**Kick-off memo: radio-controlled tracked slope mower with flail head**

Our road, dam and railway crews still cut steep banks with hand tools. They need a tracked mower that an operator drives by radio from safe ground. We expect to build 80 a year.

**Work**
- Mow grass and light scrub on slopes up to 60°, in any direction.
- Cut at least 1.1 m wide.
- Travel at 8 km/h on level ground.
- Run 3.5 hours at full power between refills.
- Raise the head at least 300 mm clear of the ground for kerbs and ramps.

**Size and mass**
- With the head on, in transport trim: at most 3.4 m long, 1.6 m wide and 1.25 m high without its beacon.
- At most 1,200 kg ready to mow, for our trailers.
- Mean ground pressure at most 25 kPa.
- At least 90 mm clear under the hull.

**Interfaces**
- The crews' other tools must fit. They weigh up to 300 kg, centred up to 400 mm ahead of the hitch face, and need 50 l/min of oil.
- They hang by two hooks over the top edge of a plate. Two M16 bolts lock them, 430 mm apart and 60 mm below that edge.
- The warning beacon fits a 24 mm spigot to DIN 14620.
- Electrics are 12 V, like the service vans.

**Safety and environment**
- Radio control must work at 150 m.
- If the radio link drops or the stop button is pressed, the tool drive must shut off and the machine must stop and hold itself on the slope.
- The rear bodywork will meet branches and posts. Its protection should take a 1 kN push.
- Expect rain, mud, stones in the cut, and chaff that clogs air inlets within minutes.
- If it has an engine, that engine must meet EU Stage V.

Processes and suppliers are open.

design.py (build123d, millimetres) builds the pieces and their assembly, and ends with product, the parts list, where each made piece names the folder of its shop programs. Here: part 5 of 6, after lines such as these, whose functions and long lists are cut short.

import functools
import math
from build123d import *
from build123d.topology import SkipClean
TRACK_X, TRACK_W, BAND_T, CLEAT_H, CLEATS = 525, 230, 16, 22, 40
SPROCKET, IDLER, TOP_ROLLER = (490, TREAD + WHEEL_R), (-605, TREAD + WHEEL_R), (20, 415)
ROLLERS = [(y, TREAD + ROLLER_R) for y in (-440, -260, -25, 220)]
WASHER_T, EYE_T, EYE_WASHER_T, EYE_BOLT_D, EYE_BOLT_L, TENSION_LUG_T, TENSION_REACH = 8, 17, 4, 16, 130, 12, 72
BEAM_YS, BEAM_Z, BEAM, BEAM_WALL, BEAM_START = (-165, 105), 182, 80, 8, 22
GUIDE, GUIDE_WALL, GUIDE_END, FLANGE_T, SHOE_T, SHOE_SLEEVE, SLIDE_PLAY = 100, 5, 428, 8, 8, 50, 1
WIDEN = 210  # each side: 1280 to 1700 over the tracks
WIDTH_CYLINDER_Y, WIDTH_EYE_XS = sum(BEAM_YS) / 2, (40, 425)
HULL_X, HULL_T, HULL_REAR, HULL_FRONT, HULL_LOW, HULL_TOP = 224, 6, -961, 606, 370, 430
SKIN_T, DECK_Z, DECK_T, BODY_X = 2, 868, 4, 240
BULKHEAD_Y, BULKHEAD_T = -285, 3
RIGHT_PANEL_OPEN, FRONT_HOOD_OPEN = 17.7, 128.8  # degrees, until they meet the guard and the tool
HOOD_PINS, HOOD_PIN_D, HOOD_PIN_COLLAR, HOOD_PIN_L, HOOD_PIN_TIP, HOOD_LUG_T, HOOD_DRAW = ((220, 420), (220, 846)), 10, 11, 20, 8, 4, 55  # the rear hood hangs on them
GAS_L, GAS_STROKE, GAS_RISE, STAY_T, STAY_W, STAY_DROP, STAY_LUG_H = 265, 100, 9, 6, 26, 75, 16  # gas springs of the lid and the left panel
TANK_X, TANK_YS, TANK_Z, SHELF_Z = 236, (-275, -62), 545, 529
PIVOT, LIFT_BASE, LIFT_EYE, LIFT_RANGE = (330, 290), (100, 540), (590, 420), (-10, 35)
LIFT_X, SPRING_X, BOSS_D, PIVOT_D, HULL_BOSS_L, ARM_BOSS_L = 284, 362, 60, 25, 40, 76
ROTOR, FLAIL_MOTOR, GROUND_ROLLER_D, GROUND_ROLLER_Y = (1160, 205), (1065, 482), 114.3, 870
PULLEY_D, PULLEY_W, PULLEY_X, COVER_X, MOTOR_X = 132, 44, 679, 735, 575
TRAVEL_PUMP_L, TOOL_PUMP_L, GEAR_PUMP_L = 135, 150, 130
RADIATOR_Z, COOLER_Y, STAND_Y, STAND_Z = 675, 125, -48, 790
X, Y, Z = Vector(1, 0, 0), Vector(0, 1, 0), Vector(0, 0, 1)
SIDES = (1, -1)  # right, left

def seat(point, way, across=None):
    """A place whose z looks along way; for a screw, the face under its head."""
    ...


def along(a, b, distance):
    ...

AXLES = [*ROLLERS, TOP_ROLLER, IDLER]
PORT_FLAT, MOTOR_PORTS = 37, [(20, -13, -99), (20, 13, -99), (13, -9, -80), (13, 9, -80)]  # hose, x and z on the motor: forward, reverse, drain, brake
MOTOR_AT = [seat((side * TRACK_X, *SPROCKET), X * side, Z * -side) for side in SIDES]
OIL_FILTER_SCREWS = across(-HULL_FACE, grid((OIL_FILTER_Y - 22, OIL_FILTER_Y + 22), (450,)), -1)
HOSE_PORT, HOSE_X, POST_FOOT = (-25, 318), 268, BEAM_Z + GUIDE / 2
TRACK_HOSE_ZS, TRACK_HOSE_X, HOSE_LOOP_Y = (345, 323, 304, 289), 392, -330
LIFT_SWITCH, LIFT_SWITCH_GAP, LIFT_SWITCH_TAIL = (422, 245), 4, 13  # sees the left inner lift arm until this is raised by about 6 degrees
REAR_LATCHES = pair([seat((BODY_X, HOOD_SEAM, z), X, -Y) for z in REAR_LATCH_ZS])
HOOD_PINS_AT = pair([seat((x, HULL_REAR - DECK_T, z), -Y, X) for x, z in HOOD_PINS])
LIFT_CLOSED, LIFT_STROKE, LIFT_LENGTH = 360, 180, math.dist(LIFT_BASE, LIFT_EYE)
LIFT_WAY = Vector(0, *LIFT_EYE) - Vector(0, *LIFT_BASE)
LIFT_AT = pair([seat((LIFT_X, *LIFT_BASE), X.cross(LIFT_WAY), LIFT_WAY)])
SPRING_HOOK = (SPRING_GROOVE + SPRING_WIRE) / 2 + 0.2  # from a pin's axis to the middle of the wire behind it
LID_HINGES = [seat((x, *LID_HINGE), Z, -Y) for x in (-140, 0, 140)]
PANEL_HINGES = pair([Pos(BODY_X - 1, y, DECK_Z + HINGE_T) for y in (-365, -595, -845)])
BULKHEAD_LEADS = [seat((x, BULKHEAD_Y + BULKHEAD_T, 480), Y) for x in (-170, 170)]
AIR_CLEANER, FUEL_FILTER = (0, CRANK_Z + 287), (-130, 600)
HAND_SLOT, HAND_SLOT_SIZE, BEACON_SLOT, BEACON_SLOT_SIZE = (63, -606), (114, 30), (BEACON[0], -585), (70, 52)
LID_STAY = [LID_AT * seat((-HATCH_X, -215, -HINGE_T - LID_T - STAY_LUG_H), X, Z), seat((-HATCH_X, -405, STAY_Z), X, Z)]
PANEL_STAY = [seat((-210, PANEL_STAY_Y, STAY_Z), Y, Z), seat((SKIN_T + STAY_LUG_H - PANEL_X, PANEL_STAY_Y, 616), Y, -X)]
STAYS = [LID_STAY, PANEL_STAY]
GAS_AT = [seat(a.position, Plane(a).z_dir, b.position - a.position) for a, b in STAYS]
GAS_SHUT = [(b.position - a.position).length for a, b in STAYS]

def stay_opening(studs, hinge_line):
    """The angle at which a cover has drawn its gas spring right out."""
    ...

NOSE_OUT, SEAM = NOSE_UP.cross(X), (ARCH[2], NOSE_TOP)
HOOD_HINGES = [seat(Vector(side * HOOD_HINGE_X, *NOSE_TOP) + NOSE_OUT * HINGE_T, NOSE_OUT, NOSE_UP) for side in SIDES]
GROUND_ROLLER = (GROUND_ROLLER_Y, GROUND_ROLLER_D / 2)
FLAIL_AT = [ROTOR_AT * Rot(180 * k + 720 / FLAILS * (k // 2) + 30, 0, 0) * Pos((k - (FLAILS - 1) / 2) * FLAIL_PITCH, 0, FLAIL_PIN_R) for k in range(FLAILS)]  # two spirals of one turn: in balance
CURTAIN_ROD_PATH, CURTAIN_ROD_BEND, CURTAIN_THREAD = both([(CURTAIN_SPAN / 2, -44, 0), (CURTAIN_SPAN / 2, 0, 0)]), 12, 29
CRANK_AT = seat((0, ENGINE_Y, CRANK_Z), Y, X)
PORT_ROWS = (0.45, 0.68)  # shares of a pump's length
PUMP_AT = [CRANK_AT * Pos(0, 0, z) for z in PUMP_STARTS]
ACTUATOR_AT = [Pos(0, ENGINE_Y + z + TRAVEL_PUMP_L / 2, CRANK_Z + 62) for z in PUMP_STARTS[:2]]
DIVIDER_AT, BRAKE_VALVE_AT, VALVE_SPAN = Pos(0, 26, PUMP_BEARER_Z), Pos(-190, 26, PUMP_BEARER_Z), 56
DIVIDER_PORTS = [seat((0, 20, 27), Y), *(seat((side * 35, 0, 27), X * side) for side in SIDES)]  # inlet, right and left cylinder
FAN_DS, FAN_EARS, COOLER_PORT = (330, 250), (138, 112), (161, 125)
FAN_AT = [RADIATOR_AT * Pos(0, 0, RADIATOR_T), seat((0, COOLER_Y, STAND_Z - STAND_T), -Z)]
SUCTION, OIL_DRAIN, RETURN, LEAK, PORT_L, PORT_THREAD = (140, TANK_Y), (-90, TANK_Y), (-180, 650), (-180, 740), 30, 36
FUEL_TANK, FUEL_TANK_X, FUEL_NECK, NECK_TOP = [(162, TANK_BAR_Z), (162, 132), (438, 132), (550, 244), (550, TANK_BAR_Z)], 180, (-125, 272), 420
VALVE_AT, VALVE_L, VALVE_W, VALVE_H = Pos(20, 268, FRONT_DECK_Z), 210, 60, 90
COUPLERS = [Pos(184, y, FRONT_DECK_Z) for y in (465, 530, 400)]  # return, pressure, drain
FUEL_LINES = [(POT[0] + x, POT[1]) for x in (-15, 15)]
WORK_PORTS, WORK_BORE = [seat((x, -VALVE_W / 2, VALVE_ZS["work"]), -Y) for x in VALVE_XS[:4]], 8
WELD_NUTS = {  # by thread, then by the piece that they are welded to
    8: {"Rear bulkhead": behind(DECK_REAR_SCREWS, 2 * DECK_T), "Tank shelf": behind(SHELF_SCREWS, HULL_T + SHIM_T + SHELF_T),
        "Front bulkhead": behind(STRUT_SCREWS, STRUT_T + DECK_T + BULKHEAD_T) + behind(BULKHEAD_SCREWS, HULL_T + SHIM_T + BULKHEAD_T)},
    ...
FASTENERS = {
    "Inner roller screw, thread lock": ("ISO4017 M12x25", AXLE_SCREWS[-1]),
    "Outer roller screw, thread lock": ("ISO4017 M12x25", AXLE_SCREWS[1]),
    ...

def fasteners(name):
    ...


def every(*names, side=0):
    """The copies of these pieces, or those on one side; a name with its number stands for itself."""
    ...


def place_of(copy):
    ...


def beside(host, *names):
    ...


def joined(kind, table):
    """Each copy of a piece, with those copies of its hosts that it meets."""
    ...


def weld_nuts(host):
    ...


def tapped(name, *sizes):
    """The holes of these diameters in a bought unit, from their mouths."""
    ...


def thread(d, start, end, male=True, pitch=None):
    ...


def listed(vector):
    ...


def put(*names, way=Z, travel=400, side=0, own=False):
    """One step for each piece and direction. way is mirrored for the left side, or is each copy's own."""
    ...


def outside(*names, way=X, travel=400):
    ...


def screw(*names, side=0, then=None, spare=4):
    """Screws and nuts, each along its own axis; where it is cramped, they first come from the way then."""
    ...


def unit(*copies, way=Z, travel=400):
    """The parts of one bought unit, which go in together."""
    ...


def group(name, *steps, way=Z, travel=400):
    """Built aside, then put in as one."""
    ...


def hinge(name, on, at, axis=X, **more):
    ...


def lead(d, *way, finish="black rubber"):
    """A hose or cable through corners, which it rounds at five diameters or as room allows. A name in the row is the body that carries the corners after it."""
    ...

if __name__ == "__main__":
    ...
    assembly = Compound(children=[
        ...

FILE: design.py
        *fasteners("Step screw"),  # Step screw
        *fasteners("Step nut"),  # Step nut
        *fasteners("Front hood screw"),  # Front hood screw
        *fasteners("Front hood nut"),  # Front hood nut
        *fasteners("Nose screw, thread lock"),  # Nose screw, thread lock
        *fasteners("Guard screw, thread lock"),  # Guard screw, thread lock
        *fasteners("Strut screw"),  # Strut screw
        *fasteners("Lamp screw"),  # Lamp screw
        *fasteners("Lamp nut"),  # Lamp nut
        *fasteners("Hitch bolt"),  # Hitch bolt
        *fasteners("Hitch nut"),  # Hitch nut
        *fasteners("Flail bolt"),  # Flail bolt
        *fasteners("Flail nut"),  # Flail nut
        *fasteners("Rotor bearing screw, thread lock"),  # Rotor bearing screw, thread lock
        *fasteners("Rotor grub screw"),  # Rotor grub screw
        *fasteners("Roller bearing screw, thread lock"),  # Roller bearing screw, thread lock
        *fasteners("Roller grub screw"),  # Roller grub screw
        *fasteners("Roller bracket screw, thread lock"),  # Roller bracket screw, thread lock
        *fasteners("Skid screw, thread lock"),  # Skid screw, thread lock
        *fasteners("Bump plate screw"),  # Bump plate screw
        *fasteners("Bump plate nut"),  # Bump plate nut
        *fasteners("Flail motor screw"),  # Flail motor screw
        *fasteners("Flail motor nut"),  # Flail motor nut
        *fasteners("Pulley screw, thread lock"),  # Pulley screw, thread lock
        *fasteners("Cover screw, thread lock"),  # Cover screw, thread lock
        *fasteners("Curtain stop nut"),  # Curtain stop nut
        *fasteners("Curtain nut"),  # Curtain nut
    ])

    # ------------------------------------------------------------ what each piece is
    ORANGE, BLUE, BLACK, RED, ZINC = "#f07818 paint", "#1c4f9c paint", "#17181a paint", "#e8480f paint", "zinc steel"
    PLATE, MILD, SHEET, BAR = "structural steel S355", "mild steel S235", "steel DC01", "steel C45"
    MADE = {
        (PLATE, BLUE): ["Hull side right", "Hull side left", "Guide tube", "Guide flange", "Centre lug", "Cross bar", "Hull front", "Engine bearer", "Pump bearer", "Post rib", "Lift rib", "Post stay", "Post web",
                        "Pivot cheek", "Cylinder lug", "Hull boss", "Lift arm", "Arm boss", "Lift cross tube", "Hitch plate"],
        (MILD, BLUE): ["Rear bulkhead", "Hood pin", "Belly guard", "Tank shelf", "Front deck", "Stop strip", "Cooler stand", "Stand rib", "Deck", "Wedge wall", "Lid", "Stay bracket"],
        (SHEET, BLUE): ["Lid screen", "Lid side screen", "Stop well", "Rear hood screen", "Rear side screen", "Front hood screen", "Front side screen"],
        (SHEET, ORANGE): ["Side panel right", "Side panel left", "Rear hood", "Rear hood side", "Front hood", "Front hood side", "Front hood back",
                          "Rear hood brow", "Front hood brow", "Nose plate", "Nose side right", "Nose side left"],
        (MILD, ORANGE): ["Front bulkhead", "Stay lug", "Hood lug"],
        (PLATE, BLACK): ["Inner plate", "Motor arm", "Motor arm cap", "Motor rib", "Tension lug", "Slide beam", "Beam end plate", "Beam cap", "Guard foot", "Rotor tube", "Rotor disc", "Drive stub", "Plain stub", "Flail lug", "Roller tube",
                         "Roller disc", "Roller stub", "Balance weight", "Pump bracket"],
        (MILD, BLACK): ["Outer plate right", "Outer plate left", "Handle", "Rear step", "Upper hoop", "Lower hoop", "Upright", "Crossbar", "Crossbar cap", "Guard strut", "Lamp bracket", "Tank foot",
                        "Tank port", "Drain boss", "Fuel tank top", "Fuel neck", "Battery strap", "Cover spacer", "Bump plate"],
        (SHEET, BLACK): ["Oil tank tub", "Oil tank top", "Oil tank front", "Oil tank back", "Oil tank baffle", "Fuel tank tub", "Fuel tank end", "Belt cover", "Cover front rim", "Cover rear rim"],
        (PLATE, RED): ["Head side right", "Head side left", "Head plate", "Hook rib", "Skid plate", "Slot filler", "Roller bracket"],
        (MILD, RED): ["Flail housing", "Housing strap", "Motor bracket", "Skid runner"],
        (MILD, ZINC): ["Slot washer", "Pump plate", "Pulley washer"],
        (MILD, "steel"): ["Fuel pot"],
        (BAR, ZINC): ["Curtain rod"],
        (BAR, "blackened steel"): ["Track roller", "Idler", "Axle", "Seal sleeve", "Sprocket", "Sprocket ring", "Pulley"],
        ("alloy steel 42CrMo4", "blackened steel"): ["Cylinder pin", "Lift pin", "Pivot pin", "Tension axle"],
        ("wear steel 450 HB", "steel"): ["Flail blade"],
        ("spring steel", ZINC): ["Relief spring"],
        ("stainless steel 304", "stainless steel"): ["Heat shield", "Shield nose", "Shield end", "Beacon spigot", "Shim"],
        ("aluminium 6061-T6", "aluminium"): ["Valve block"],
        ("acetal (POM)", "black plastic"): ["Slide shoe", "Slide bush"],
        ("FR4", "green"): ["Controller board"],
    }
    CAST, GREY, DARK = "#2b2d30 paint", "#6f747a paint", "black plastic"
    # name as sold, material, finish, and the grams of each of its parts
    BOUGHT = [
        ("endless rubber track 230 mm, steel cord, 40 zigzag cleats, inner drive lugs", "rubber", "#1d1d1f rubber", {"Rubber track": 27000}),
        ("sealed deep-groove ball bearing 6305-2RS C3, 25 x 62 x 17", "steel", "steel", {"Bearing inner ring": 85, "Bearing outer ring": 145}),
        ("radial shaft seal DIN 3760 AS 35 x 62 x 7", "rubber NBR", "black rubber", {"Shaft seal": 20}),
        ("bore circlip DIN 472 62 x 2, groove 65 x 2.15", "spring steel", "blackened steel", {"Bore circlip": 11}),
        ("retaining ring DIN 471 for a 20 mm shaft", "spring steel", "blackened steel", {"Pin circlip": 1.3}),
        ("retaining ring DIN 471 for a 25 mm shaft", "spring steel", "blackened steel", {"Pivot circlip": 1.9}),
        ("large washer ISO 7093, 8.4 x 24 x 2", "steel", ZINC, {"Shoe washer": 6}),
        ("large washer ISO 7093, 8.4 x 24 x 2, zinc flake", "steel", ZINC, {"Bush washer": 6}),
        ("swing bolt DIN 444 LB M16 x 130, 8.8", "steel", ZINC, {"Eye bolt": 260}),
        ("clamping washer DIN 6340, 8.4 x 23 x 4, 350 HV", "steel", ZINC, {"Eye washer": 11}),
        ("plain washer ISO 7089, 13 x 24 x 2.5", "steel", ZINC, {"Roller bearing washer": 6}),
        ("plain washer ISO 7089, 10.5 x 20 x 2", "steel", ZINC, {"Flail motor washer": 4}),
        ("hexagon weld nut DIN 929 M8, bare", "steel", "steel", {"Weld nut M8": 6}),
        ("hexagon weld nut DIN 929 M6, bare", "steel", "steel", {"Weld nut M6": 3}),
        ("hardened flail bush 12.2 x 17 x 12", "steel", "blackened steel", {"Flail bush": 10}),
        ("sintered bronze bush 25 x 32 x 25", "bronze", "bronze", {"Arm bush": 55}),
        ("orbital wheel motor 200 cm3, 320 bar, with taper roller bearings, shaft seal and spring-applied multi-disc brake", "cast iron", CAST, {"Wheel motor": 9000, "Wheel motor hub": 2500}),
        ("double-acting hydraulic cylinder 40/25 x 210, 180 bar, with a load-holding valve on each side", "steel", BLACK, {"Width cylinder barrel": 2800, "Width cylinder rod": 1700}),
        ("double-acting hydraulic cylinder 50/25 x 180, 180 bar, with hose-burst valve", "steel", BLACK, {"Lift cylinder barrel": 3400, "Lift cylinder rod": 1800}),
        ("rubber buffer mount 70 x 45 M10, two tapped holes, oil resistant", "rubber CR", "black rubber", {"Engine mount": 340}),
        ("rubber buffer mount 50 x 45 M10, two tapped holes, oil resistant", "rubber CR", "black rubber", {"Pump mount": 170}),
        ("three-cylinder water-cooled diesel engine 18.5 kW at 3000 rpm, Stage V, with CAN speed actuator, glow plugs, 12 V starter and 55 A alternator", "cast iron", GREY, {"Diesel engine": 92000, "Flywheel": 12000}),
        ("flexible flywheel coupling, SAE B 13 teeth, 160 N m", "PA6-GF30", DARK, {"Flywheel coupling": 1100}),
        ("variable axial piston pump 21 cm3, 320 bar, closed circuit, with servo control on a 2 N m spindle, relief and charge valves and SAE B through drive", "cast iron", CAST, {"Travel pump": 11400, "Travel pump shaft": 1800, "Swashplate spindle": 100}),
        ("variable axial piston pump 21 cm3, 250 bar, closed circuit, with relief and charge valves, 12 V proportional control and SAE B through drive", "cast iron", CAST, {"Tool pump": 13000, "Tool pump shaft": 1900}),
        ("double gear pump 6 + 11 cm3, 180 bar, SAE B", "aluminium", "aluminium", {"Gear pump": 4400, "Gear pump shaft": 1300}),
        ("rotary actuator 12 V 3 A, 6 N m, with spring return, position sensor and CAN", "aluminium", CAST, {"Pump actuator": 500, "Actuator output": 100}),
        ("exhaust silencer 120 x 390 with flange", "stainless steel", "#3a3632 paint", {"Silencer": 3600}),
        ("dry air cleaner 4 inch with saddle and M8 inserts", "PP", DARK, {"Air cleaner": 1200}),
        ("spin-on fuel filter with head and water trap", "aluminium", "white paint", {"Fuel filter": 550}),
        ("spin-on hydraulic filter 10 um, 80 l/min, with head", "aluminium", "white paint", {"Oil filter": 1300}),
        ("coolant radiator 380 x 350, 20 kW", "aluminium", CAST, {"Radiator": 6500}),
        ("coolant expansion tank 0.5 l with 1.1 bar pressure cap and steel sleeves in its lugs", "PP", DARK, {"Expansion tank": 160}),
        ("oil cooler 270 x 290, 8 kW, with 2 bar bypass valve", "aluminium", CAST, {"Oil cooler": 5200}),
        ("reversing axial fan 330 mm with finger guard and brushless motor 12 V 180 W, CAN", "PA6-GF30", DARK, {"Radiator fan": 1700, "Radiator fan rotor": 600}),
        ("reversing axial fan 250 mm with finger guard and brushless motor 12 V 120 W, CAN", "PA6-GF30", DARK, {"Cooler fan": 1200, "Cooler fan rotor": 450}),
        ("filler cap M36 x 2 with seal, roll-over breather and 100 mm dipstick", "PA6", DARK, {"Filler cap": 95}),
        ("fuel cap M36 x 2 with seal, roll-over breather and 280 mm dipstick", "PA6", DARK, {"Fuel cap": 100}),
        ("magnetic drain plug M14 x 1.5 with copper seal", "steel", ZINC, {"Drain plug": 18}),
        ("hose adaptor M36 x 2 with bonded seal", "steel", ZINC, {"Hose adaptor": 115}),
        ("cartridge seat valve for a three-port cavity M20 x 1.5, normally closed and tight both ways, opens port 1 to 2, with 9 l/min flow limiter and seals, 250 bar, coil 12 V 20 W", "steel", CAST, {"Raise valve": 420}),
        ("3/2 cartridge spool valve M20 x 1.5, port 2 open to 3 without current and to 1 with it, with 6 l/min flow limiter in port 1 and seals, 250 bar, coil 12 V 20 W", "steel", CAST, {"Lower valve": 420}),
        ("3/2 solenoid valve in a line body, 20 l/min, 210 bar, outlet open to tank without current, coil 12 V 20 W", "aluminium", CAST, {"Brake valve": 650}),
        ("flow divider and combiner 50:50, 2 to 8 l/min, 210 bar, with end-of-stroke compensation", "steel", ZINC, {"Flow divider": 800}),
        ("3/2 cartridge spool valve M20 x 1.5 with flow limiter and seals, 250 bar, coil 12 V 20 W", "steel", CAST, {"Width valve": 420}),
        ("cartridge relief valve M20 x 1.5, 180 bar, with normally open bypass and seals, coil 12 V 20 W", "steel", CAST, {"Bypass valve": 450}),
        ("screw plug DIN 908 M14 x 1.5 with bonded seal", "steel", ZINC, {"Gallery plug": 18}),
        ("hydraulic screw coupling DN12, 400 bar, on an angled M20 x 1.5 bulkhead union", "steel", ZINC, {"Screw coupling": 560}),
        ("bulkhead lock nut M20 x 1.5, 30 across flats", "steel", ZINC, {"Coupling nut": 35}),
        ("battery post clamp with insulating cap, 12 V 250 A", "brass", DARK, {"Battery clamp": 90}),
        ("battery post clamp with three terminal fuses 12 V, 250, 80 and 70 A, and insulating cap", "brass", "red plastic", {"Fused battery clamp": 260}),
        ("sealed AGM battery 12 V 60 Ah", "PP", DARK, {"Battery": 17500}),
        ("die-cast enclosure 200 x 150 x 50, IP67, with lid gasket and four glands for 12 mm cable", "aluminium", GREY, {"Control box": 750, "Control box lid": 320}),
        ("radio receiver 12 V 2 W with CAN and two stop contacts, 200 m, IP66", "PA6", "yellow plastic", {"Radio receiver": 350}),
        ("sealed fuse and relay box 12 V 80 A with a CAN junction", "PA6", DARK, {"Fuse box": 380}),
        ("battery isolator switch 12 V 250 A, IP67, with M6 inserts", "PA6", "red plastic", {"Battery isolator": 220}),
        ("ignition key switch 12 V 30 A, IP67", "zinc", DARK, {"Key switch": 160}),
        ("short inductive switch M12 x 1, 8 mm range, not flush, normally open, 12 V, IP67", "brass", "chrome", {"Lift switch": 25}),
        ("thin hexagon nut M12 x 1, 17 across flats", "brass", "chrome", {"Lift switch nut": 5}),
        ("latching emergency stop switch M22 with a knurled 40 mm knob and two NC contacts, 12 V 6 A, IP67", "PA6", "#b3262b plastic", {"Stop button": 35, "Stop contacts": 30}),
        ("grommet for a 50 mm hole in 4 mm", "rubber EPDM", "black rubber", {"Grommet": 9}),
        ("grommet for a 50 mm hole in 3 mm", "rubber EPDM", "black rubber", {"Bulkhead grommet": 8}),
        ("grommet for a 20 mm hole in 2 mm", "rubber EPDM", "black rubber", {"Well grommet": 3}),
        ("sealing grommet for a 15 mm hole in 3 mm", "rubber NBR", "black rubber", {"Fuel line grommet": 2}),
        ("ribbed plug for 30 x 2 tube", "LDPE", DARK, {"Upper tube plug": 4}),
        ("ribbed plug for 42 x 3 tube", "LDPE", DARK, {"Lower tube plug": 7}),
        ("self-adhesive closed-cell EPDM foam pad 160 x 40 x 6", "foam", "black rubber", {"Battery pad": 8}),
        ("edge trim 10 x 7 for 3 mm sheet, 396 long", "rubber EPDM", "black rubber", {"Lid edge trim": 25}),
        ("edge trim 10 x 7 for 3 mm sheet, 262 long", "rubber EPDM", "black rubber", {"Hand slot trim": 17}),
        ("edge trim 10 x 7 for 3 mm sheet, 199 long", "rubber EPDM", "black rubber", {"Beacon slot trim": 13}),
        ("surface hinge 48 x 44 for M6", "zinc", DARK, {"Hinge fixed leaf": 45, "Hinge moving leaf": 35}),
        ("adjustable friction hinge 48 x 44 for M6, 4 N m", "zinc", DARK, {"Friction hinge fixed leaf": 45, "Friction hinge moving leaf": 35}),
        ("rubber draw latch with keeper, for M6", "rubber", "black rubber", {"Draw latch": 40, "Latch keeper": 12}),
        ("gas strut with a damped end stop, 200 N, 265 long, stroke 100, on M6 ball studs", "steel", BLACK, {"Gas spring tube stud": 6, "Gas spring tube": 71, "Gas spring rod": 37, "Gas spring rod stud": 6}),
        ("rubber bonnet catch, for M6", "rubber", "black rubber", {"Lid latch": 35}),
        ("LED work lamp 114 mm square, 12 V 27 W, IP67, on its stirrup", "aluminium", DARK, {"Work lamp": 520, "Lamp lens": 40}),
        ("flanged bearing unit UCF207, bore 35, with single-lip seals and steel flingers, 3800 rpm", "cast iron", CAST, {"Rotor bearing housing": 1050, "Rotor bearing insert": 350}),
        ("flanged bearing unit UCFL205, bore 25, with triple-lip seals", "cast iron", CAST, {"Roller bearing housing": 480, "Roller bearing insert": 150}),
        ("axial piston motor 19 cm3, 250 bar, SAE A, with outboard bearing, flushing valve and 150 bar braking valve on its return", "cast iron", CAST, {"Flail motor": 7200, "Flail motor shaft": 1900}),
        ("parallel key DIN6885 A 8 x 7 x 32", "steel", "steel", {"Key": 13}),
        ("cogged banded V-belt 2/XPB 1000", "rubber", "black rubber", {"Banded belt": 480}),
        ("link chain DIN763 6 x 42, 5 links, 225 kg, zinc-plated", "steel", ZINC, {"Curtain chain": 130}),
    ]
    pieces = {name: {"folder": name.lower().replace(" ", "_"), "material": material, "finish": finish} for (material, finish), names in MADE.items() for name in names}
    pieces |= {name: {"bought": sold, "material": material, "finish": finish, "grams": grams} for sold, material, finish, parts in BOUGHT for name, grams in parts.items()}
    pieces |= {name: {"bought": size, "finish": ZINC} for name, (size, _) in FASTENERS.items()}
    for name, sizes in {"Wheel motor": (10,), "Wheel motor hub": (10,), "Diesel engine": (8, 10), "Flywheel": (8,), "Travel pump": (6, 12), "Tool pump": (12,), "Engine mount": (10,), "Pump mount": (10,), "Air cleaner": (8,),
                        "Fuel filter": (8,), "Oil filter": (8,), "Radiator": (6,), "Oil cooler": (6,), "Control box": (3, 4), "Battery isolator": (6,), "Key switch": (6,), "Flail motor shaft": (10,),
                        "Weld nut M8": (8,), "Weld nut M6": (6,), "Rotor bearing insert": (6,), "Roller bearing insert": (6,)}.items():
        pieces[name]["threads"] = tapped(name, *sizes)
    pieces["Eye bolt"]["threads"] = [thread(EYE_BOLT_D, (EYE_BOLT_L, 0, EYE_T / 2), (24, 0, EYE_T / 2))]
    pieces["Filler cap"]["threads"] = pieces["Fuel cap"]["threads"] = pieces["Hose adaptor"]["threads"] = [thread(PORT_THREAD, (0, 0, 0), (0, 0, -14), pitch=2)]
    pieces["Raise valve"]["threads"] = pieces["Lower valve"]["threads"] = pieces["Width valve"]["threads"] = pieces["Bypass valve"]["threads"] = [thread(20, (0, 0, 0), (0, 0, -12), pitch=1.5)]
    pieces["Gallery plug"]["threads"] = pieces["Drain plug"]["threads"] = [thread(14, (0, 0, 0), (0, 0, -12), pitch=1.5)]
    pieces["Screw coupling"]["threads"] = [thread(20, (0, 0, 0), (0, 0, -20), pitch=1.5)]
    pieces["Coupling nut"]["threads"] = [thread(20, (0, 0, 0), (0, 0, 10), False, 1.5)]
    pieces["Gas spring tube stud"]["threads"] = pieces["Gas spring rod stud"]["threads"] = [thread(6, (0, 0, 0), (0, 0, -10))]
    pieces["Curtain rod"]["threads"] = [thread(8, end, Vector(end) + Y * CURTAIN_THREAD) for end in CURTAIN_ROD_PATH[::3]]
    pieces["Lift switch"]["threads"] = [thread(12, (0, 0, 20), (0, 0, -LIFT_SWITCH_TAIL), pitch=1)]
    pieces["Lift switch nut"]["threads"] = [thread(12, (0, 0, 0), (0, 0, 4), False, 1)]
    pieces["Stop button"]["threads"] = [thread(22, (0, 0, 0), (0, 0, -13), pitch=1.5)]
    pieces["Stop contacts"]["threads"] = [thread(22, (0, 0, -SKIN_T), (0, 0, -14), False, 1.5)]
    for name in ("Rubber track", "Banded belt"):
        pieces[name]["flexible"] = True
    for name, finish in {"Lamp lens": "clear", "Width cylinder rod": "chrome", "Lift cylinder rod": "chrome", "Gas spring rod": "chrome", "Stop contacts": DARK}.items():
        pieces[name]["finish"] = finish

    # ------------------------------------------------------------ bodies and joints
    HANDS = {1: "right", -1: "left"}
    WHEEL_NAMES = [*(f"roller {k + 1}" for k in range(len(ROLLERS))), "top roller", "idler"]
    ROTOR_PIECES = ["Rotor tube", "Rotor disc", "Drive stub", "Plain stub", "Flail lug", "Balance weight", "Flail bush", "Flail bolt", "Flail nut", "Rotor bearing insert", "Rotor grub screw"]
    on_pulley = lambda k: [f"{name}-{k}" for name in ("Pulley", "Key", "Pulley washer", "Pulley screw, thread lock")]
    bodies = {
        "hull": [],
        "lift": every("Lift arm", "Arm boss", "Arm bush", "Lift cross tube", "Hitch plate", "Lift pin-2", "Lift pin-4", "Pin circlip-6", "Pin circlip-8", "Hitch bolt", "Hitch nut", "Flail housing",
                      "Head side right", "Head side left", "Head plate", "Hook rib", "Housing strap", "Bump plate", "Bump plate screw", "Bump plate nut", "Motor bracket", "Skid plate", "Slot filler", "Skid runner",
                      "Skid screw, thread lock", "Roller bracket", "Roller bracket screw, thread lock", "Belt cover", "Cover front rim", "Cover rear rim", "Cover spacer", "Cover screw, thread lock", "Rotor bearing housing", "Rotor bearing screw, thread lock",
                      "Roller bearing housing", "Roller bearing washer", "Roller bearing screw, thread lock", "Flail motor", "Flail motor screw", "Flail motor washer", "Flail motor nut", "Banded belt",
                      "Curtain chain", "Curtain rod", "Curtain stop nut", "Curtain nut"),
        "rotor": every(*ROTOR_PIECES) + on_pulley(1),
        "flail drive": every("Flail motor shaft") + on_pulley(2),
        "ground roller": every("Roller tube", "Roller disc", "Roller stub", "Roller bearing insert", "Roller grub screw"),
        "crank": every("Flywheel", "Flywheel coupling", "Coupling screw, thread lock", "Travel pump shaft", "Tool pump shaft", "Gear pump shaft"),
        "radiator fan": every("Radiator fan rotor"),
        "cooler fan": every("Cooler fan rotor"),
    }
    joints = [
        hinge("lift", "hull", (0, *PIVOT), range=list(LIFT_RANGE)),
        hinge("flail drive", "lift", (PULLEY_X, *FLAIL_MOTOR)),
        hinge("rotor", "lift", (0, *ROTOR)),
        hinge("ground roller", "lift", (0, *GROUND_ROLLER), -X),
        hinge("crank", "hull", CRANK_AT.position, Y),
        hinge("radiator fan", "hull", FAN_AT[0].position, -Y),
        hinge("cooler fan", "hull", FAN_AT[1].position, -Z),
    ]
    for k, blade in enumerate(every("Flail blade")):
        bodies[f"flail {k + 1}"] = [blade]
        joints += [hinge(f"flail {k + 1}", "rotor", FLAIL_AT[k // 2].position, slack=True)]
    # Torques in N m, forces in N. The oil that carries the engine's power from the pumps to the motors and cylinders is in the hoses, not in the couples
    # The lift's rating is that of its two cylinders together, of which one is named; the "brake" of a cylinder is its seat or load-holding valve
    # Each motor's rating is its own limit, and the engine can't feed all at once: when its speed sags, the controller takes back travel first and then the tool pump's stroke.
    drives = [
        {"joint": "lift", "by": ["Lift cylinder barrel-1", "Lift cylinder rod-1"], "rated": 4000, "peak": 7000, "speed": 15, "brake": True},
        {"joint": "flail drive", "by": ["Flail motor-1", "Flail motor shaft-1"], "rated": 55, "peak": 70, "speed": 18000},
        {"joint": "crank", "by": ["Diesel engine-1", "Flywheel-1"], "rated": 59, "peak": 70, "speed": 18000},
        {"joint": "radiator fan", "by": ["Radiator fan-1", "Radiator fan rotor-1"], "rated": 0.5, "peak": 0.8, "speed": 15000},
        {"joint": "cooler fan", "by": ["Cooler fan-1", "Cooler fan rotor-1"], "rated": 0.3, "peak": 0.5, "speed": 18000},
    ]
    couples = [{"follows": "rotor", "drive": "flail drive", "between": ["Pulley-1", "Pulley-2"], "belt": "Banded belt-1"}]
    stops, loops, springs, track_units = [], [], [], []

    for n, (side, hand) in enumerate(HANDS.items(), 1):
        width, drive, barrel, ram, out = f"{hand} width", f"{hand} track", f"{hand} lift barrel", f"{hand} lift rod", X * side
        mine = lambda *names: every(*names, side=side)
        inner, pin, cylinder = f"Inner plate-{n}", n + 2, [f"Width cylinder {part}-{n}" for part in ("barrel", "rod")]
        bodies[width] = [f"Outer plate {hand}-1", cylinder[1], f"Cylinder pin-{pin}", f"Pin circlip-{pin}", *beside(inner, "Cylinder lug"),
                         *mine("Rubber track", "Inner plate", "Motor arm", "Motor arm cap", "Motor rib", "Handle", "Tension lug", "Slot washer", "Eye bolt", "Eye washer", "Axle", "Tension axle", "Seal sleeve",
                               "Bearing inner ring", "Wheel motor", "Slide beam", "Beam end plate", "Beam cap",
                               "Slide shoe", "Inner roller screw, thread lock", "Outer roller screw, thread lock", "Tension axle screw", "Tension nut", "Tension lock nut", "Wheel motor screw, thread lock", "Outer plate screw, thread lock", "Shoe screw, thread lock", "Shoe washer")]
        bodies[drive] = mine("Sprocket", "Sprocket ring", "Wheel motor hub", "Sprocket screw, thread lock", "Sprocket ring screw, thread lock")
        bodies[f"{hand} swashplate"] = [f"Actuator output-{n}", f"Swashplate spindle-{n}"]
        bodies[barrel], bodies[ram] = mine("Lift cylinder barrel"), mine("Lift cylinder rod")
        joints += [
            {"name": width, "type": "slide", "on": "hull", "moves": width, "at": [side * GUIDE_END, WIDTH_CYLINDER_Y, BEAM_Z], "axis": listed(out), "range": [0, WIDEN]},
            hinge(drive, width, (side * TRACK_X, *SPROCKET), -X),
            hinge(f"{hand} swashplate", "hull", ACTUATOR_AT[n - 1].position, Z, range=[-18, 18]),
            hinge(barrel, "hull", (side * LIFT_X, *LIFT_BASE), range=[-10, 20]),
            {"name": ram, "type": "slide", "on": barrel, "moves": ram, "at": [side * LIFT_X, *LIFT_EYE], "axis": listed(LIFT_WAY.normalized()), "range": [round(LIFT_CLOSED + s - LIFT_LENGTH, 1) for s in (0, LIFT_STROKE)]},
        ]
        drives += [{"joint": drive, "by": mine("Wheel motor", "Wheel motor hub"), "rated": 670, "peak": 860, "speed": 1710, "brake": True},
                   {"joint": width, "by": cylinder, "rated": 13800, "peak": 22600, "speed": 30, "brake": True},
                   {"joint": f"{hand} swashplate", "by": [f"Pump actuator-{n}", f"Actuator output-{n}"], "rated": 6, "peak": 10, "speed": 60}]
        stops += [{"joint": width, "at": end, "between": cylinder} for end in (0, WIDEN)]
        loops += [{"between": [ram, "lift"], "at": [side * LIFT_X, *LIFT_EYE], "axis": [1, 0, 0]}]
        springs += [{"copy": f"Relief spring-{n}", **{end: [body, [side * SPRING_X, *along(a, b, -SPRING_HOOK)]] for end, body, a, b in (("from", "hull", LIFT_BASE, LIFT_EYE), ("to", "lift", LIFT_EYE, LIFT_BASE))}}]
        wheel_steps = []
        for name, centre, tread, axle in zip(WHEEL_NAMES, AXLES, mine("Track roller", "Idler"), mine("Axle", "Tension axle")):
            bodies[f"{hand} {name}"] = [tread, *beside(axle, "Bearing outer ring", "Bore circlip", "Shaft seal")]
            joints += [hinge(f"{hand} {name}", width, (side * TRACK_X, *centre), -X)]
            couples += [{"follows": f"{hand} {name}", "drive": drive, "between": [tread, f"Sprocket-{n}"], "belt": f"Rubber track-{n}"}]
            ends = zip((out, -out), *(beside(axle, piece) for piece in ("Bearing inner ring", "Bearing outer ring", "Bore circlip", "Seal sleeve", "Shaft seal")))
            near, far = (unit(a, b, way=way, travel=70) + put(*rest, way=way, travel=60) for way, a, b, *rest in ends)
            wheel_steps += group(f"{hand} {name}", put(tread), near, put(axle, way=-out, travel=170), far, way=out, travel=170)
        lugs, tensioners = mine("Tension lug"), list(zip(mine("Eye bolt"), mine("Tension nut"), mine("Tension lock nut")))
        track_units += group(
            f"{hand} track unit",
            group(f"{hand} track frame", put(inner), put("Slide beam", way=X, travel=420, side=side), put("Motor arm", "Motor arm cap", "Beam end plate", way=X, side=side),
                  put("Beam cap", "Motor rib", *lugs[:2], *beside(inner, "Cylinder lug"), way=-X, side=side)),
            *(group(f"{hand} slide bush {k}", put(bush), screw(*beside(bush, "Bush washer", "Slide bush screw")), way=-out, travel=420) for k, bush in enumerate(mine("Slide bush"), 1)),
            put("Slide shoe", way=-X, side=side), screw("Shoe washer", "Shoe screw, thread lock", side=side),
            unit(*mine("Wheel motor", "Wheel motor hub"), way=out, travel=200), screw("Wheel motor screw, thread lock", side=side),
            group(f"{hand} sprocket", put("Sprocket", side=side), put("Sprocket ring", way=-X, travel=100, side=side), screw("Sprocket ring screw, thread lock", side=side), way=out, travel=130),
            screw("Sprocket screw, thread lock", side=side),
            wheel_steps, screw("Inner roller screw, thread lock", side=side),
            [{"put": [f"Rubber track-{n}"], "in_place": "wound"}],  # an endless band, laid over the wheels with the tensioners slack
            group(f"{hand} outer plate", put(f"Outer plate {hand}-1"), put("Handle", *lugs[2:], way=X, side=side), way=out),
            screw("Outer plate screw, thread lock", "Outer roller screw, thread lock", "Slot washer", side=side),
            *(group(f"{hand} tensioner {k}", put(bolt), put(*nuts, way=Plane(place_of(bolt)).x_dir, travel=90), way=Plane(place_of(bolt)).z_dir, travel=40) for k, (bolt, *nuts) in enumerate(tensioners, 1)),
            screw("Eye washer", "Tension axle screw", side=side),
            way=out, travel=480)

    # Covers. The gas springs stop and hold the lid and the left panel, and the front hood, braked by its hinges, rests past its dead centre on the lowered tool's hooks.
    # The guard stops the right panel; the lid and the left panel give access to the engine. The rear hood lifts off its pins, and comes out rearward and down inside the guard.
    numbered = lambda name, *numbers: [f"{name}-{k}" for k in numbers]
    TRIMS = ["Lid edge trim", "Hand slot trim", "Beacon slot trim"]
    bodies["lid"] = every("Lid", "Lid screen", "Lid side screen", *TRIMS, "Stop well", "Well grommet", "Stop button", "Stop contacts", "Lid leaf screw, thread lock", "Stay lug-1", "Gas spring tube stud-1")
    bodies["lid"] += numbered("Hinge moving leaf", 1, 2, 3) + weld_nuts("Lid")
    for n, (side, hand) in enumerate(HANDS.items()):
        bodies[f"{hand} panel"] = [f"Side panel {hand}-1", *every("Panel screw", "Panel nut", side=side), *numbered("Hinge moving leaf", *range(4 + 3 * n, 7 + 3 * n)), *numbered("Draw latch", *range(1 + 3 * n, 4 + 3 * n))]
    bodies["right panel"] += every("Heat shield", "Shield nose", "Shield end", "Shield screw", "Shield nut")
    bodies["left panel"] += ["Stay lug-2", "Gas spring rod stud-2"]
    bodies["rear hood"] = every("Rear hood", "Rear hood brow", "Rear hood screen", "Rear hood side", "Hood lug", "Rear side screen", "Rear step", "Step screw", "Step nut", "Rear hood screw", "Rear hood nut")
    bodies["rear hood"] += numbered("Latch keeper", 9, 10, 11, 12)
    joints += [{"name": "rear hood", "type": "slide", "on": "hull", "moves": "rear hood", "at": listed(HOOD_PINS_AT[0].position), "axis": [0, -1, 0], "range": [0, HOOD_PIN_L - HOOD_PIN_TIP], "lifts_off": True,
                "holds_by": ["Draw latch-9", "Latch keeper-9"]}]
    stops += [{"joint": "rear hood", "at": 0, "between": ["Hood lug-1", "Hood pin-1"]}]
    bodies["front hood"] = every("Front hood", "Front hood brow", "Front hood screen", "Front hood side", "Front side screen", "Front hood back", "Friction hinge moving leaf")
    bodies["front hood"] += numbered("Latch keeper", 7, 8) + numbered("Front hood screw", 1, 2, 3, 4) + numbered("Front hood nut", 1, 2, 3, 4)
    doors = {  # hinge line, axis, range, what stops it when shut and when open, what holds it
        "lid": (LID_HINGES[1], -X, stay_opening(LID_STAY, LID_HINGES[1].position), ["Lid-1", "Wedge wall-1"], ["Gas spring rod-1", "Gas spring tube-1"], ["Lid latch-1", "Lid-1"]),
        "left panel": (PANEL_HINGES[4], Y, stay_opening(PANEL_STAY, PANEL_HINGES[4].position), ["Side panel left-1", "Stop strip-4"], ["Gas spring rod-2", "Gas spring tube-2"], ["Draw latch-5", "Latch keeper-5"]),
        "right panel": (PANEL_HINGES[1], -Y, RIGHT_PANEL_OPEN, ["Side panel right-1", "Stop strip-3"], ["Shield nose-1", "Lower hoop-1"], ["Draw latch-2", "Latch keeper-2"]),
        "front hood": (HOOD_HINGES[0], -X, FRONT_HOOD_OPEN, ["Front hood side-1", "Nose side right-1"], ["Front hood side-1", "Hook rib-1"], ["Draw latch-7", "Latch keeper-7"]),
    }
    for name, (line, axis, angle, shut, wide, latch) in doors.items():
        joints += [hinge(name, "hull", line.position, axis, range=[0, angle], holds_by=latch)]
        stops += [{"joint": name, "at": 0, "between": shut}, {"joint": name, "at": angle, "between": wide}]
    for k, (cover, upper, lower) in enumerate((("lid", "lid", "hull"), ("left panel", "hull", "left panel"))):
        tube, ram, balls, plane = f"{cover} spring tube", f"{cover} spring rod", [(at * Pos(0, 0, GAS_RISE)).position for at in STAYS[k]], Plane(GAS_AT[k])
        bodies[tube], bodies[ram] = [f"Gas spring tube-{k + 1}"], [f"Gas spring rod-{k + 1}"]
        joints += [hinge(tube, upper, balls[0], plane.z_dir),
                   {"name": ram, "type": "slide", "on": tube, "moves": ram, "at": listed(balls[1]), "axis": listed(plane.x_dir), "range": [round(GAS_L - s - GAS_SHUT[k], 1) for s in (GAS_STROKE, 0)]}]
        loops += [{"between": [ram, lower], "at": listed(balls[1]), "axis": listed(plane.z_dir)}]
    bends = [[latch, "Lid-1"] for latch in every("Lid latch")] + [list(both_parts) for both_parts in zip(every("Draw latch"), every("Latch keeper"))]

    joins = joined("weld", {
        "Guide tube": ["Hull side right", "Hull side left"], "Guide flange": ["Guide tube"], "Centre lug": ["Guide tube"], "Cross bar": ["Hull side right", "Hull side left"],
        "Hull front": ["Hull side right", "Hull side left"], "Rear bulkhead": ["Hull side right", "Hull side left"], "Engine bearer": ["Hull side right", "Hull side left"],
        "Pump bearer": ["Hull side right", "Hull side left", "Guide tube"], "Hood pin": ["Rear bulkhead"], "Motor arm": ["Inner plate", "Slide beam", "Motor arm cap"], "Motor rib": ["Inner plate"],
        "Post rib": ["Hull side right", "Hull side left", "Guide tube", "Post web"], "Lift rib": ["Hull side right", "Hull side left", "Guide tube", "Post web"],
        "Post stay": ["Post rib", "Lift rib", "Guide tube-1"], "Pivot cheek": ["Lift rib", "Guide tube-2"], "Hull boss": ["Hull side right", "Hull side left"], "Cylinder lug": ["Inner plate", "Lift rib"],
        "Slide beam": ["Inner plate", "Beam end plate", "Beam cap"], "Tension lug": ["Inner plate", "Outer plate right", "Outer plate left"], "Handle": ["Outer plate right", "Outer plate left"],
        "Lift arm": ["Arm boss", "Lift cross tube", "Hitch plate"], "Lift cross tube": ["Hitch plate"],
        "Oil tank tub": ["Oil tank front", "Oil tank back", "Oil tank top", "Oil tank baffle", "Tank foot", "Tank port-2", "Drain boss"], "Oil tank top": ["Oil tank front", "Oil tank back", "Tank port-1"], "Oil tank front": ["Tank port-3", "Tank port-4"],
        "Fuel tank tub": ["Fuel tank end", "Fuel tank top", "Fuel pot", "Drain boss"], "Fuel tank top": ["Fuel tank end", "Fuel neck"], "Fuel neck": ["Tank port-5"],
        "Stop strip-1": ["Front deck"], "Stop strip-2": ["Front deck"], "Stop strip-3": ["Hull side right"], "Stop strip-4": ["Hull side left"],
        "Stand rib": ["Cooler stand"], "Stay bracket": ["Deck"], "Stay lug-1": ["Lid"], "Stay lug-2": ["Side panel left"], "Wedge wall": ["Deck"], "Stop well": ["Lid"], "Shield nose": ["Heat shield"], "Shield end": ["Heat shield"], "Beacon spigot": ["Deck"],
        "Rear hood": ["Rear hood side", "Rear hood brow"], "Hood lug": ["Rear hood side"], "Front hood": ["Front hood side", "Front hood back", "Front hood brow"],
        "Front hood back": ["Front hood side", "Front hood brow"], "Nose plate": ["Nose side right", "Nose side left"], "Stop strip-5": ["Nose side right"], "Stop strip-6": ["Nose side left"],
        "Upright": ["Upper hoop", "Lower hoop"], "Guard foot": ["Upper hoop", "Lower hoop"], "Crossbar cap": ["Crossbar", "Upper hoop"], "Crossbar": ["Guard strut", "Lamp bracket"],
        "Flail housing": ["Head side right", "Head side left", "Head plate", "Hook rib", "Housing strap", "Motor bracket"], "Hook rib": ["Head plate"], "Motor bracket": ["Head side right"],
        "Skid plate": ["Skid runner", "Slot filler"], "Belt cover": ["Cover front rim", "Cover rear rim", "Cover spacer"], "Cover front rim": ["Cover rear rim"],
        "Rotor disc": ["Rotor tube", "Drive stub", "Plain stub"], "Rotor tube": ["Flail lug", "Balance weight"], "Roller disc": ["Roller tube", "Roller stub"]})
    joins += [[nut, host, "weld"] for name in WELD_NUTS[6] | WELD_NUTS[8] for nut in weld_nuts(name) for host in beside(nut, name)]
    joins += joined("clamp", {"Battery clamp": ["Battery"], "Fused battery clamp": ["Battery"], "Lid": TRIMS})
    joins += joined("glue", {"Lid": ["Lid screen", "Lid side screen"], "Rear hood screen": ["Rear hood"], "Rear side screen": ["Rear hood side"],
                             "Battery pad": ["Battery strap"], "Lamp lens": ["Work lamp"], "Front hood screen": ["Front hood"], "Front side screen": ["Front hood side"]})
    joins += joined("press", {"Bearing outer ring": ["Track roller", "Idler"], "Shaft seal": ["Track roller", "Idler"], "Sprocket ring": ["Sprocket"], "Arm bush": ["Arm boss"],
                              "Upper tube plug": ["Upper hoop"], "Lower tube plug": ["Lower hoop"]})
    joins += joined("snap", {"Bore circlip": ["Track roller", "Idler"], "Pin circlip": ["Cylinder pin", "Lift pin"], "Pivot circlip": ["Pivot pin"],
                             "Grommet-1": ["Rear bulkhead"], "Grommet-2": ["Tank shelf"], "Grommet-3": ["Tank shelf"], "Bulkhead grommet": ["Front bulkhead"], "Well grommet": ["Stop well"],
                             "Fuel line grommet": ["Fuel tank top"]})
    joins += joined("linked", {"Curtain chain": ["Curtain rod"]})

    # ------------------------------------------------------------ order of assembly
    hull = group("hull", put("Hull side right"), put("Guide tube", way=-X, travel=700), put("Centre lug", "Cross bar", "Hull front", "Engine bearer-1", "Hull side left", way=-X, travel=500),
                 put("Engine bearer-2", "Stop strip-3", "Stop strip-4"), put("Pump bearer", way=-Y, travel=250), put("Rear bulkhead", "Hood pin", way=-Y), screw(*weld_nuts("Rear bulkhead"), then=Y), outside("Post rib", "Lift rib", "Post stay", "Pivot cheek", "Post web", "Guide flange"), outside("Hull boss", way=-X, travel=60),
                 put(*every("Cylinder lug")[4:], way=Y))
    width_cylinders = [step for n, side in enumerate(SIDES, 1) for step in unit(f"Width cylinder barrel-{n}", f"Width cylinder rod-{n}", way=X * side, travel=450)]
    width_cylinders += put("Cylinder pin-1", "Cylinder pin-2", travel=70) + put("Pin circlip-1", "Pin circlip-2", way=-Z, travel=20)
    lift = group("lift frame", put("Lift cross tube"), put("Lift arm", way=-Y), outside("Arm boss", travel=100), put("Hitch plate", way=Y), put("Arm bush", way=-Z, travel=30, own=True), way=Y, travel=500)
    lift += put("Pivot pin", travel=140, own=True) + put("Pivot circlip", way=-Z, travel=15, own=True)
    lift += [step for n in (1, 2) for step in unit(f"Lift cylinder barrel-{n}", f"Lift cylinder rod-{n}", way=Plane(LIFT_AT[0]).z_dir)]
    lift += put("Lift pin", travel=70, own=True) + put(*every("Pin circlip")[4:], way=-Z, travel=12, own=True) + outside("Relief spring", travel=100)
    pumps = [unit(f"{name}-{k}", f"{name} shaft-{k}", *every("Swashplate spindle")[n:n + 1], way=Y, travel=80) + screw(f"Pump screw-{2 * n + 1}", f"Pump screw-{2 * n + 2}")
             for n, (name, k) in enumerate((("Travel pump", 1), ("Travel pump", 2), ("Tool pump", 1)))]
    pumps += [unit("Gear pump-1", "Gear pump shaft-1", way=Y, travel=80), put("Pump bracket", way=-Z), screw("Pump bracket screw, thread lock")]
    power = put("Grommet-1", way=Y, travel=20) + put("Engine mount", "Pump mount", "Brake valve", "Flow divider") + screw("Lower mount screw, thread lock", "Line valve screw, thread lock")
    power += group("power pack", unit("Diesel engine-1", "Flywheel-1"), put("Flywheel coupling", way=Y), screw("Coupling screw, thread lock"), put("Pump plate", way=Y), screw("Pump plate screw"), *pumps,
                   *(unit(f"Pump actuator-{k}", f"Actuator output-{k}") for k in (1, 2)), screw("Actuator screw, thread lock"), travel=800)
    power += [step for side in SIDES for step in screw("Upper mount screw, thread lock", side=side, then=X * side, spare=12)] + screw("Pump mount screw, thread lock") + put("Silencer", way=X) + screw("Exhaust screw", then=Z, spare=0)
    power += group("radiator", put("Radiator"), unit("Radiator fan-1", "Radiator fan rotor-1", way=-Y), screw("Radiator fan screw"), way=-Y) + screw("Radiator screw", "Radiator nut")
    fuel = group("fuel tank", put("Fuel tank tub", "Fuel pot"), put("Drain boss-2", way=-Z), outside("Fuel tank end"), put("Fuel tank top", "Fuel neck", "Tank port-5", "Fuel line grommet"),
                 screw("Drain plug-2")) + screw("Fuel tank screw, thread lock")
    fuel += put("Oil filter", way=X, travel=60) + screw("Oil filter screw, thread lock")
    shims = lambda *numbers: put(*numbered("Shim", *numbers), travel=90)
    shelves = group("bulkhead", put("Front bulkhead"), screw(*weld_nuts("Front bulkhead"), then=-Y), put("Air cleaner", "Fuel filter", "Bulkhead grommet", way=-Y), screw("Filter screw, thread lock"), travel=700)
    shelves += shims(1, 3) + shims(2, 4) + screw("Bulkhead screw, thread lock")
    shelves += group(
        "tank shelf", put("Tank shelf"), screw(*weld_nuts("Tank shelf"), then=-Z), put("Grommet-2", "Grommet-3", "Radio receiver", "Fuse box"), screw("Case screw, thread lock"),
        group("oil tank", put("Oil tank tub", "Oil tank baffle", "Oil tank top", "Tank port-1"), put("Oil tank front", "Tank port-3", "Tank port-4", way=Y), put("Oil tank back", way=-Y),
              put("Tank foot", "Tank port-2", "Drain boss-1", way=-Z)),
        screw("Oil tank screw, thread lock", "Hose adaptor", "Drain plug-1"),
        group("cooler stand", put("Cooler stand"), put("Stand rib", way=Y), screw(*weld_nuts("Cooler stand")), put("Oil cooler"), unit("Cooler fan-1", "Cooler fan rotor-1", way=-Z, travel=60), screw("Cooler fan screw"),
              group("controller", put("Control box"), put("Controller board", way=Y), screw("Board screw"), put("Control box lid", way=Y), screw("Box lid screw"))[:1],
              [{"put": ["@controller"], "path": [[0, 50, 0], [400, 0, 0]]}], screw("Control box screw, thread lock"), way=Y),
        screw("Stand screw", "Stand nut"), travel=700)
    shelves += [{"put": [f"Shim-{k}"], "path": [[0, 0, 40], [16 * side, 0, 0], [0, 0, 500]]} for side, k in zip(SIDES, (5, 7))] + put("Shim-6", "Shim-8", travel=500) + screw("Shelf screw, thread lock")
    shelves += group("front deck", put("Front deck", "Stop strip-1", "Stop strip-2"), group("valve block", put("Valve block"), screw("Raise valve", "Lower valve", "Width valve", "Bypass valve", "Gallery plug")),
                     screw("Valve block screw, thread lock", "Screw coupling", "Coupling nut"), put("Battery isolator", "Key switch", way=-Z), screw("Switch screw"), put("Battery", "Battery clamp", "Fused battery clamp"),
                     group("battery strap", put("Battery strap"), put("Battery pad", way=-Z)),
                     screw("Battery strap screw, thread lock"), way=Z, travel=150) + shims(9, 10, 11, 12) + screw("Front deck screw, thread lock", "Filler cap")
    shelves += [{"put": ["Fuel cap-1"], "path": [[0, 0, 283], [0, 48, 0], [0, 0, 300]]}]
    leaf = lambda k: (f"Hinge fixed leaf-{k}", f"Hinge moving leaf-{k}")
    latch = lambda k: (f"Draw latch-{k}", f"Latch keeper-{k}")
    gas_spring = lambda k: unit(*(f"Gas spring {part}-{k}" for part in ("tube stud", "tube", "rod", "rod stud")), way=Plane(GAS_AT[k - 1]).z_dir, travel=30)
    side_panel_steps = lambda n, side: put(f"Side panel {HANDS[side]}") + [step for k in range(3) for step in unit(*leaf(4 + 3 * n + k)) + unit(*latch(1 + 3 * n + k), way=X * side)] + screw("Panel screw", "Panel nut", side=side)
    covers = group(
        "deck", put("Deck", "Wedge wall", "Beacon spigot"), put("Stay bracket", way=-Z), screw(*weld_nuts("Deck"), *weld_nuts("Wedge wall")), put("Expansion tank"), screw("Expansion tank screw, thread lock"),
        group("lid", put("Lid"), put(TRIMS[0], way=-Y, travel=20, own=True), put(*TRIMS[1:], travel=20, own=True), put("Lid screen", "Lid side screen", "Stay lug-1", way=-Z), screw(*weld_nuts("Lid")), put("Stop well", "Well grommet", "Stop button", own=True), put("Stop contacts", way=-Z, own=True),
              *(unit(*leaf(k)) for k in (1, 2, 3)), screw("Lid leaf screw, thread lock")),
        screw("Lid hinge screw, thread lock"), outside("Lid latch", travel=30), screw("Lid latch screw, thread lock"),
        group("left side panel", side_panel_steps(1, -1), put("Stay lug-2", way=X), way=-X), screw("Panel hinge screw, thread lock", side=-1), gas_spring(1), gas_spring(2), travel=700)
    covers += [{"put": [copy], "path": [[0, 0, 86], [HAND_SLOT[0] + 40 - place_of(copy).position.X, 0, 0], [0, 0, 300]]} for copy in every("Deck screw, thread lock")]
    covers += group("right side panel", side_panel_steps(0, 1), group("heat shield", put("Heat shield"), put("Shield nose", way=Y), put("Shield end", way=-Y), way=X), screw("Shield screw", "Shield nut"), way=X)
    covers += screw("Panel hinge screw, thread lock", side=1) + screw("Keeper screw, thread lock")
    covers += group(
        "front hood and nose", put("Nose plate"), put("Nose side right", way=X), put("Nose side left", way=-X), put("Stop strip-5", "Stop strip-6"),
        group("front hood", put("Front hood", "Front hood brow"), put("Front hood back", way=-Y), outside("Front hood side"), put("Front hood screen", way=-Z), outside("Front side screen", way=-X, travel=100)),
        *(unit(f"Friction hinge fixed leaf-{k}", f"Friction hinge moving leaf-{k}", way=NOSE_OUT) + unit(*latch(6 + k), way=X * side) for k, side in enumerate(SIDES, 1)),
        screw("Front hood screw", "Front hood nut"), travel=500) + screw("Nose screw, thread lock")
    guard = group("guard", put("Lower hoop", "Upright", "Upper hoop"), put("Guard foot", way=-Z), group("crossbar", put("Crossbar"), outside("Crossbar cap")), put("Guard strut", way=Y, travel=100),
                  put("Lamp bracket", "Upper tube plug", "Lower tube plug", way=-Z), *(unit(f"Work lamp-{k}", f"Lamp lens-{k}", travel=60) for k in (1, 2)), put("Lamp nut", way=-Y, travel=40), screw("Lamp screw"), travel=600)
    guard += screw("Guard screw, thread lock", "Strut screw")
    rear_hood = group("rear hood", put("Rear hood", "Rear hood brow"), outside("Rear hood side"), put("Rear hood screen", way=Y), outside("Rear side screen", way=-X, travel=100), put("Hood lug", way=Y),
                      put("Rear step", way=-Z), screw("Step screw", "Step nut"), *(unit(*latch(k), way=Plane(at).z_dir) for k, at in enumerate(REAR_LATCHES, 9)), screw("Rear hood screw", "Rear hood nut"))[:1]
    rear_hood += [{"put": ["@rear hood"], "path": [[0, -HOOD_DRAW, 0], [0, 0, -150], [0, -500, 0]]}, *screw("Rear latch screw, thread lock")]
    flails = []
    for k, lugs in enumerate(map(Plane, FLAIL_AT), 1):
        flails += group(f"flail pair {k}", put(f"Flail bush-{k}"), put(*numbered("Flail blade", 2 * k - 1, 2 * k), way=X + Z, travel=20, own=True), way=lugs.z_dir, travel=60)
        flails += screw(f"Flail bolt-{k}", f"Flail nut-{k}", then=lugs.y_dir)
    bearing_units = lambda name: [step for k, side in enumerate(SIDES, 1) for step in unit(f"{name} bearing housing-{k}", f"{name} bearing insert-{k}", way=X * side, travel=120)]
    head = group(
        "flail head",
        group("housing", put("Flail housing"), put("Head side right", way=X), put("Head side left", way=-X), put("Head plate", way=-Y), put("Hook rib", "Housing strap", "Motor bracket")),
        put("Bump plate", own=True), screw("Bump plate screw", "Bump plate nut"),
        group("rotor", put("Rotor tube"), outside("Rotor disc", "Drive stub", "Plain stub", travel=260), put("Flail lug", "Balance weight", travel=60, own=True), flails, way=-Z),
        bearing_units("Rotor"), screw("Rotor bearing screw, thread lock", "Rotor grub screw"),
        group("ground roller", put("Roller tube"), outside("Roller disc", "Roller stub"), way=-Z), outside("Roller bracket"), screw("Roller bracket screw, thread lock"),
        bearing_units("Roller"), screw("Roller bearing washer", "Roller bearing screw, thread lock", "Roller grub screw"),
        *(group(f"{hand} skid", put("Skid runner", "Skid plate", "Slot filler", side=side), way=-Z, travel=160) for side, hand in HANDS.items()), screw("Skid screw, thread lock"),
        unit("Flail motor-1", "Flail motor shaft-1", way=-X, travel=200), screw("Flail motor screw", "Flail motor washer", "Flail motor nut"),
        put("Key", travel=20, own=True), put("Pulley", "Pulley washer", way=X, travel=80), screw("Pulley screw, thread lock"),
        [{"put": ["Banded belt-1"], "in_place": "wound"}],  # an endless belt, laid on with the motor slid down its slots
        group("belt cover", put("Belt cover"), put("Cover front rim-1", "Cover rear rim-1", "Cover spacer", way=-X), way=X), screw("Cover screw, thread lock"),
        *(group(f"curtain {k}", put(bar), [{"put": beside(bar, "Curtain chain"), "along": bar}], put(*beside(bar, "Curtain stop nut"), way=-Y, travel=40), way=Y) for k, bar in enumerate(every("Curtain rod"), 1)),
        screw("Curtain nut"),
        travel=500) + screw("Hitch bolt", "Hitch nut")
    lift_switch = put("Lift switch", travel=60, own=True) + put("Lift switch nut", travel=40, own=True)
    order = hull + lift_switch + width_cylinders + fuel + power + shelves + lift + track_units + screw("Slide bush nut")
    order += put("Cylinder pin-3", "Cylinder pin-4", travel=70) + put("Pin circlip-3", "Pin circlip-4", way=-Z, travel=20)
    order += put("Belly guard", way=-Z) + screw("Belly screw, thread lock") + covers + guard + rear_hood + head

    # ------------------------------------------------------------ hoses
    # Each travel pump and its wheel motor form a closed circuit of 320 bar, the tool pump and the flail motor one of 250 bar and 60 l/min.
    # The gear pump's second section, 33 l/min, charges all three through the oil filter and works their servos; what they don't lose flushes their cases.
    # When the tool drive shuts off, its pump springs to neutral, and the flail motor's braking valve holds the return at 150 bar until the rotor stands.
    # The brake valve lets that pressure lift the brakes only while it has current: at neutral, on a stop or without radio it opens them to the tank, and their springs close them.
    # The first section, 18 l/min, runs through the valve block's open bypass and the oil cooler; with the bypass shut, the relief valve holds it at 180 bar for the cylinders.
    # Lift: the raise valve opens the rod sides to the pump's line; shut, it holds the head up. With the bypass shut it raises, with the bypass open the head sinks and floats.
    #   The lower valve leaves the piston sides open to the tank. With current in it, in the raise valve and in the bypass, both sides have pressure and drive the empty hitch down against its springs.
    # Width: one valve widens, the other narrows, and the flow divider on the piston sides keeps both tracks in step either way.
    # The drains of pumps and motors and the brake valve join a leak line, which enters the tank by a port of its own.
    port = lambda k, side, row: (PUMP_AT[k] * Pos(side * 64, 30, PORT_ROWS[row] * (TRAVEL_PUMP_L, TRAVEL_PUMP_L, TOOL_PUMP_L, GEAR_PUMP_L)[k])).position
    out_of = lambda point, way: [Vector(point), Vector(point) + way]
    into = lambda point, way: out_of(point, way)[::-1]
    leaving = lambda at, reach: out_of(at.position, Plane(at).z_dir * reach)
    entering = lambda at, reach: leaving(at, reach)[::-1]
    under_coupler = lambda k: COUPLERS[k] * seat((0, 0, -20), -Z)
    along_leak, along_charge = lambda y: Vector(-108, y, 462), lambda y: Vector(49 - HULL_X, y, OIL_FILTER_SCREWS[0].position.Z)
    brake_tee, narrow_tee, lift_tee = Vector(-190, -50, TRACK_HOSE_ZS[3]), Vector(0, 2, 320), (VALVE_AT * WORK_PORTS[0]).position - Vector(5, 48, 0)
    lower_tee = (VALVE_AT * WORK_PORTS[1]).position - Vector(0, 66, 0)
    hoses = []
    for k, (side, hand) in enumerate(HANDS.items()):
        at = lambda x, y, z: Vector(side * x, y, z)
        # Out through the hull's side and the post rib, round a loop that opens as the track slides out, and along the inner plate down between the motor's ribs.
        starts = [[*out_of(port(k, side, 1), at(60, 0, 0)), at(140, -45, 345)], [*out_of(port(k, side, 0), at(85, 0, 0)), at(140, -65, 323)],
                  [*leaving(PUMP_AT[k] * seat((0, 62, TRAVEL_PUMP_L / 2), Y), 44), at(80, -20, 304)], [brake_tee]]
        drops = [[at(392, 300, 345), at(395, 300, 130)], [at(392, 275, 323), at(390, 280, 115)], [at(392, 242, 304), at(395, 245, 125)], [at(392, 230, 289), at(395, 225, 114)]]
        for start, z, drop, (d, u, w) in zip(starts, TRACK_HOSE_ZS, drops, MOTOR_PORTS):
            end, y = MOTOR_AT[k] * seat((side * u, -PORT_FLAT, w), -Y), Vector(start[-1]).Y
            hoses += [lead(d, *start, at(HOSE_X, y, z), at(HOSE_X, HOSE_LOOP_Y, z), f"{hand} width", at(TRACK_HOSE_X, HOSE_LOOP_Y, z), *drop, *entering(end, 70))]
        on_lift = lambda reach: LIFT_AT[k] * Pos(reach, 0, 40)
        hoses += [lead(13, lower_tee, at(60, 120, 540), at(170, 135, 605), f"{hand} lift barrel", *entering(on_lift(46), 50)),
                  lead(13, lift_tee, at(110, 180, 540), at(220, 215, 600), f"{hand} lift barrel", *entering(on_lift(70 + LIFT_STROKE), 60))]
        on_width = lambda reach: into(at(WIDTH_EYE_XS[0] + reach, WIDTH_CYLINDER_Y + 35, BEAM_Z), Y * 35)
        hoses += [lead(11, *leaving(DIVIDER_AT * DIVIDER_PORTS[1 + k], 8), at(86, 40, 267), *on_width(46)), lead(11, narrow_tee, at(260, 2, 325), at(315, 35, 290), *on_width(70 + WIDEN))]
    suction, cooler = Vector(*SUCTION, TANK_Z - PORT_L - 10), [Vector(side * COOLER_PORT[0], COOLER_Y + COOLER_PORT[1], STAND_Z) for side in SIDES]
    on_tank = lambda x, z: seat((x, TANK_YS[1] + PORT_L + 10, z), Y)
    fuel_filter = [Vector(FUEL_FILTER[0] + x, BULKHEAD_Y - 36, FUEL_FILTER[1]) for x in (-32, 32)]
    in_pot = lambda k, z: Vector(*FUEL_LINES[k], FUEL_TANK[1][1] + z)
    rearward = lambda dx, dz, side=-1: [(BULKHEAD_LEADS[side > 0].position.X + dx, BULKHEAD_Y + y, BULKHEAD_LEADS[0].position.Z + dz) for y in (100, -60)]
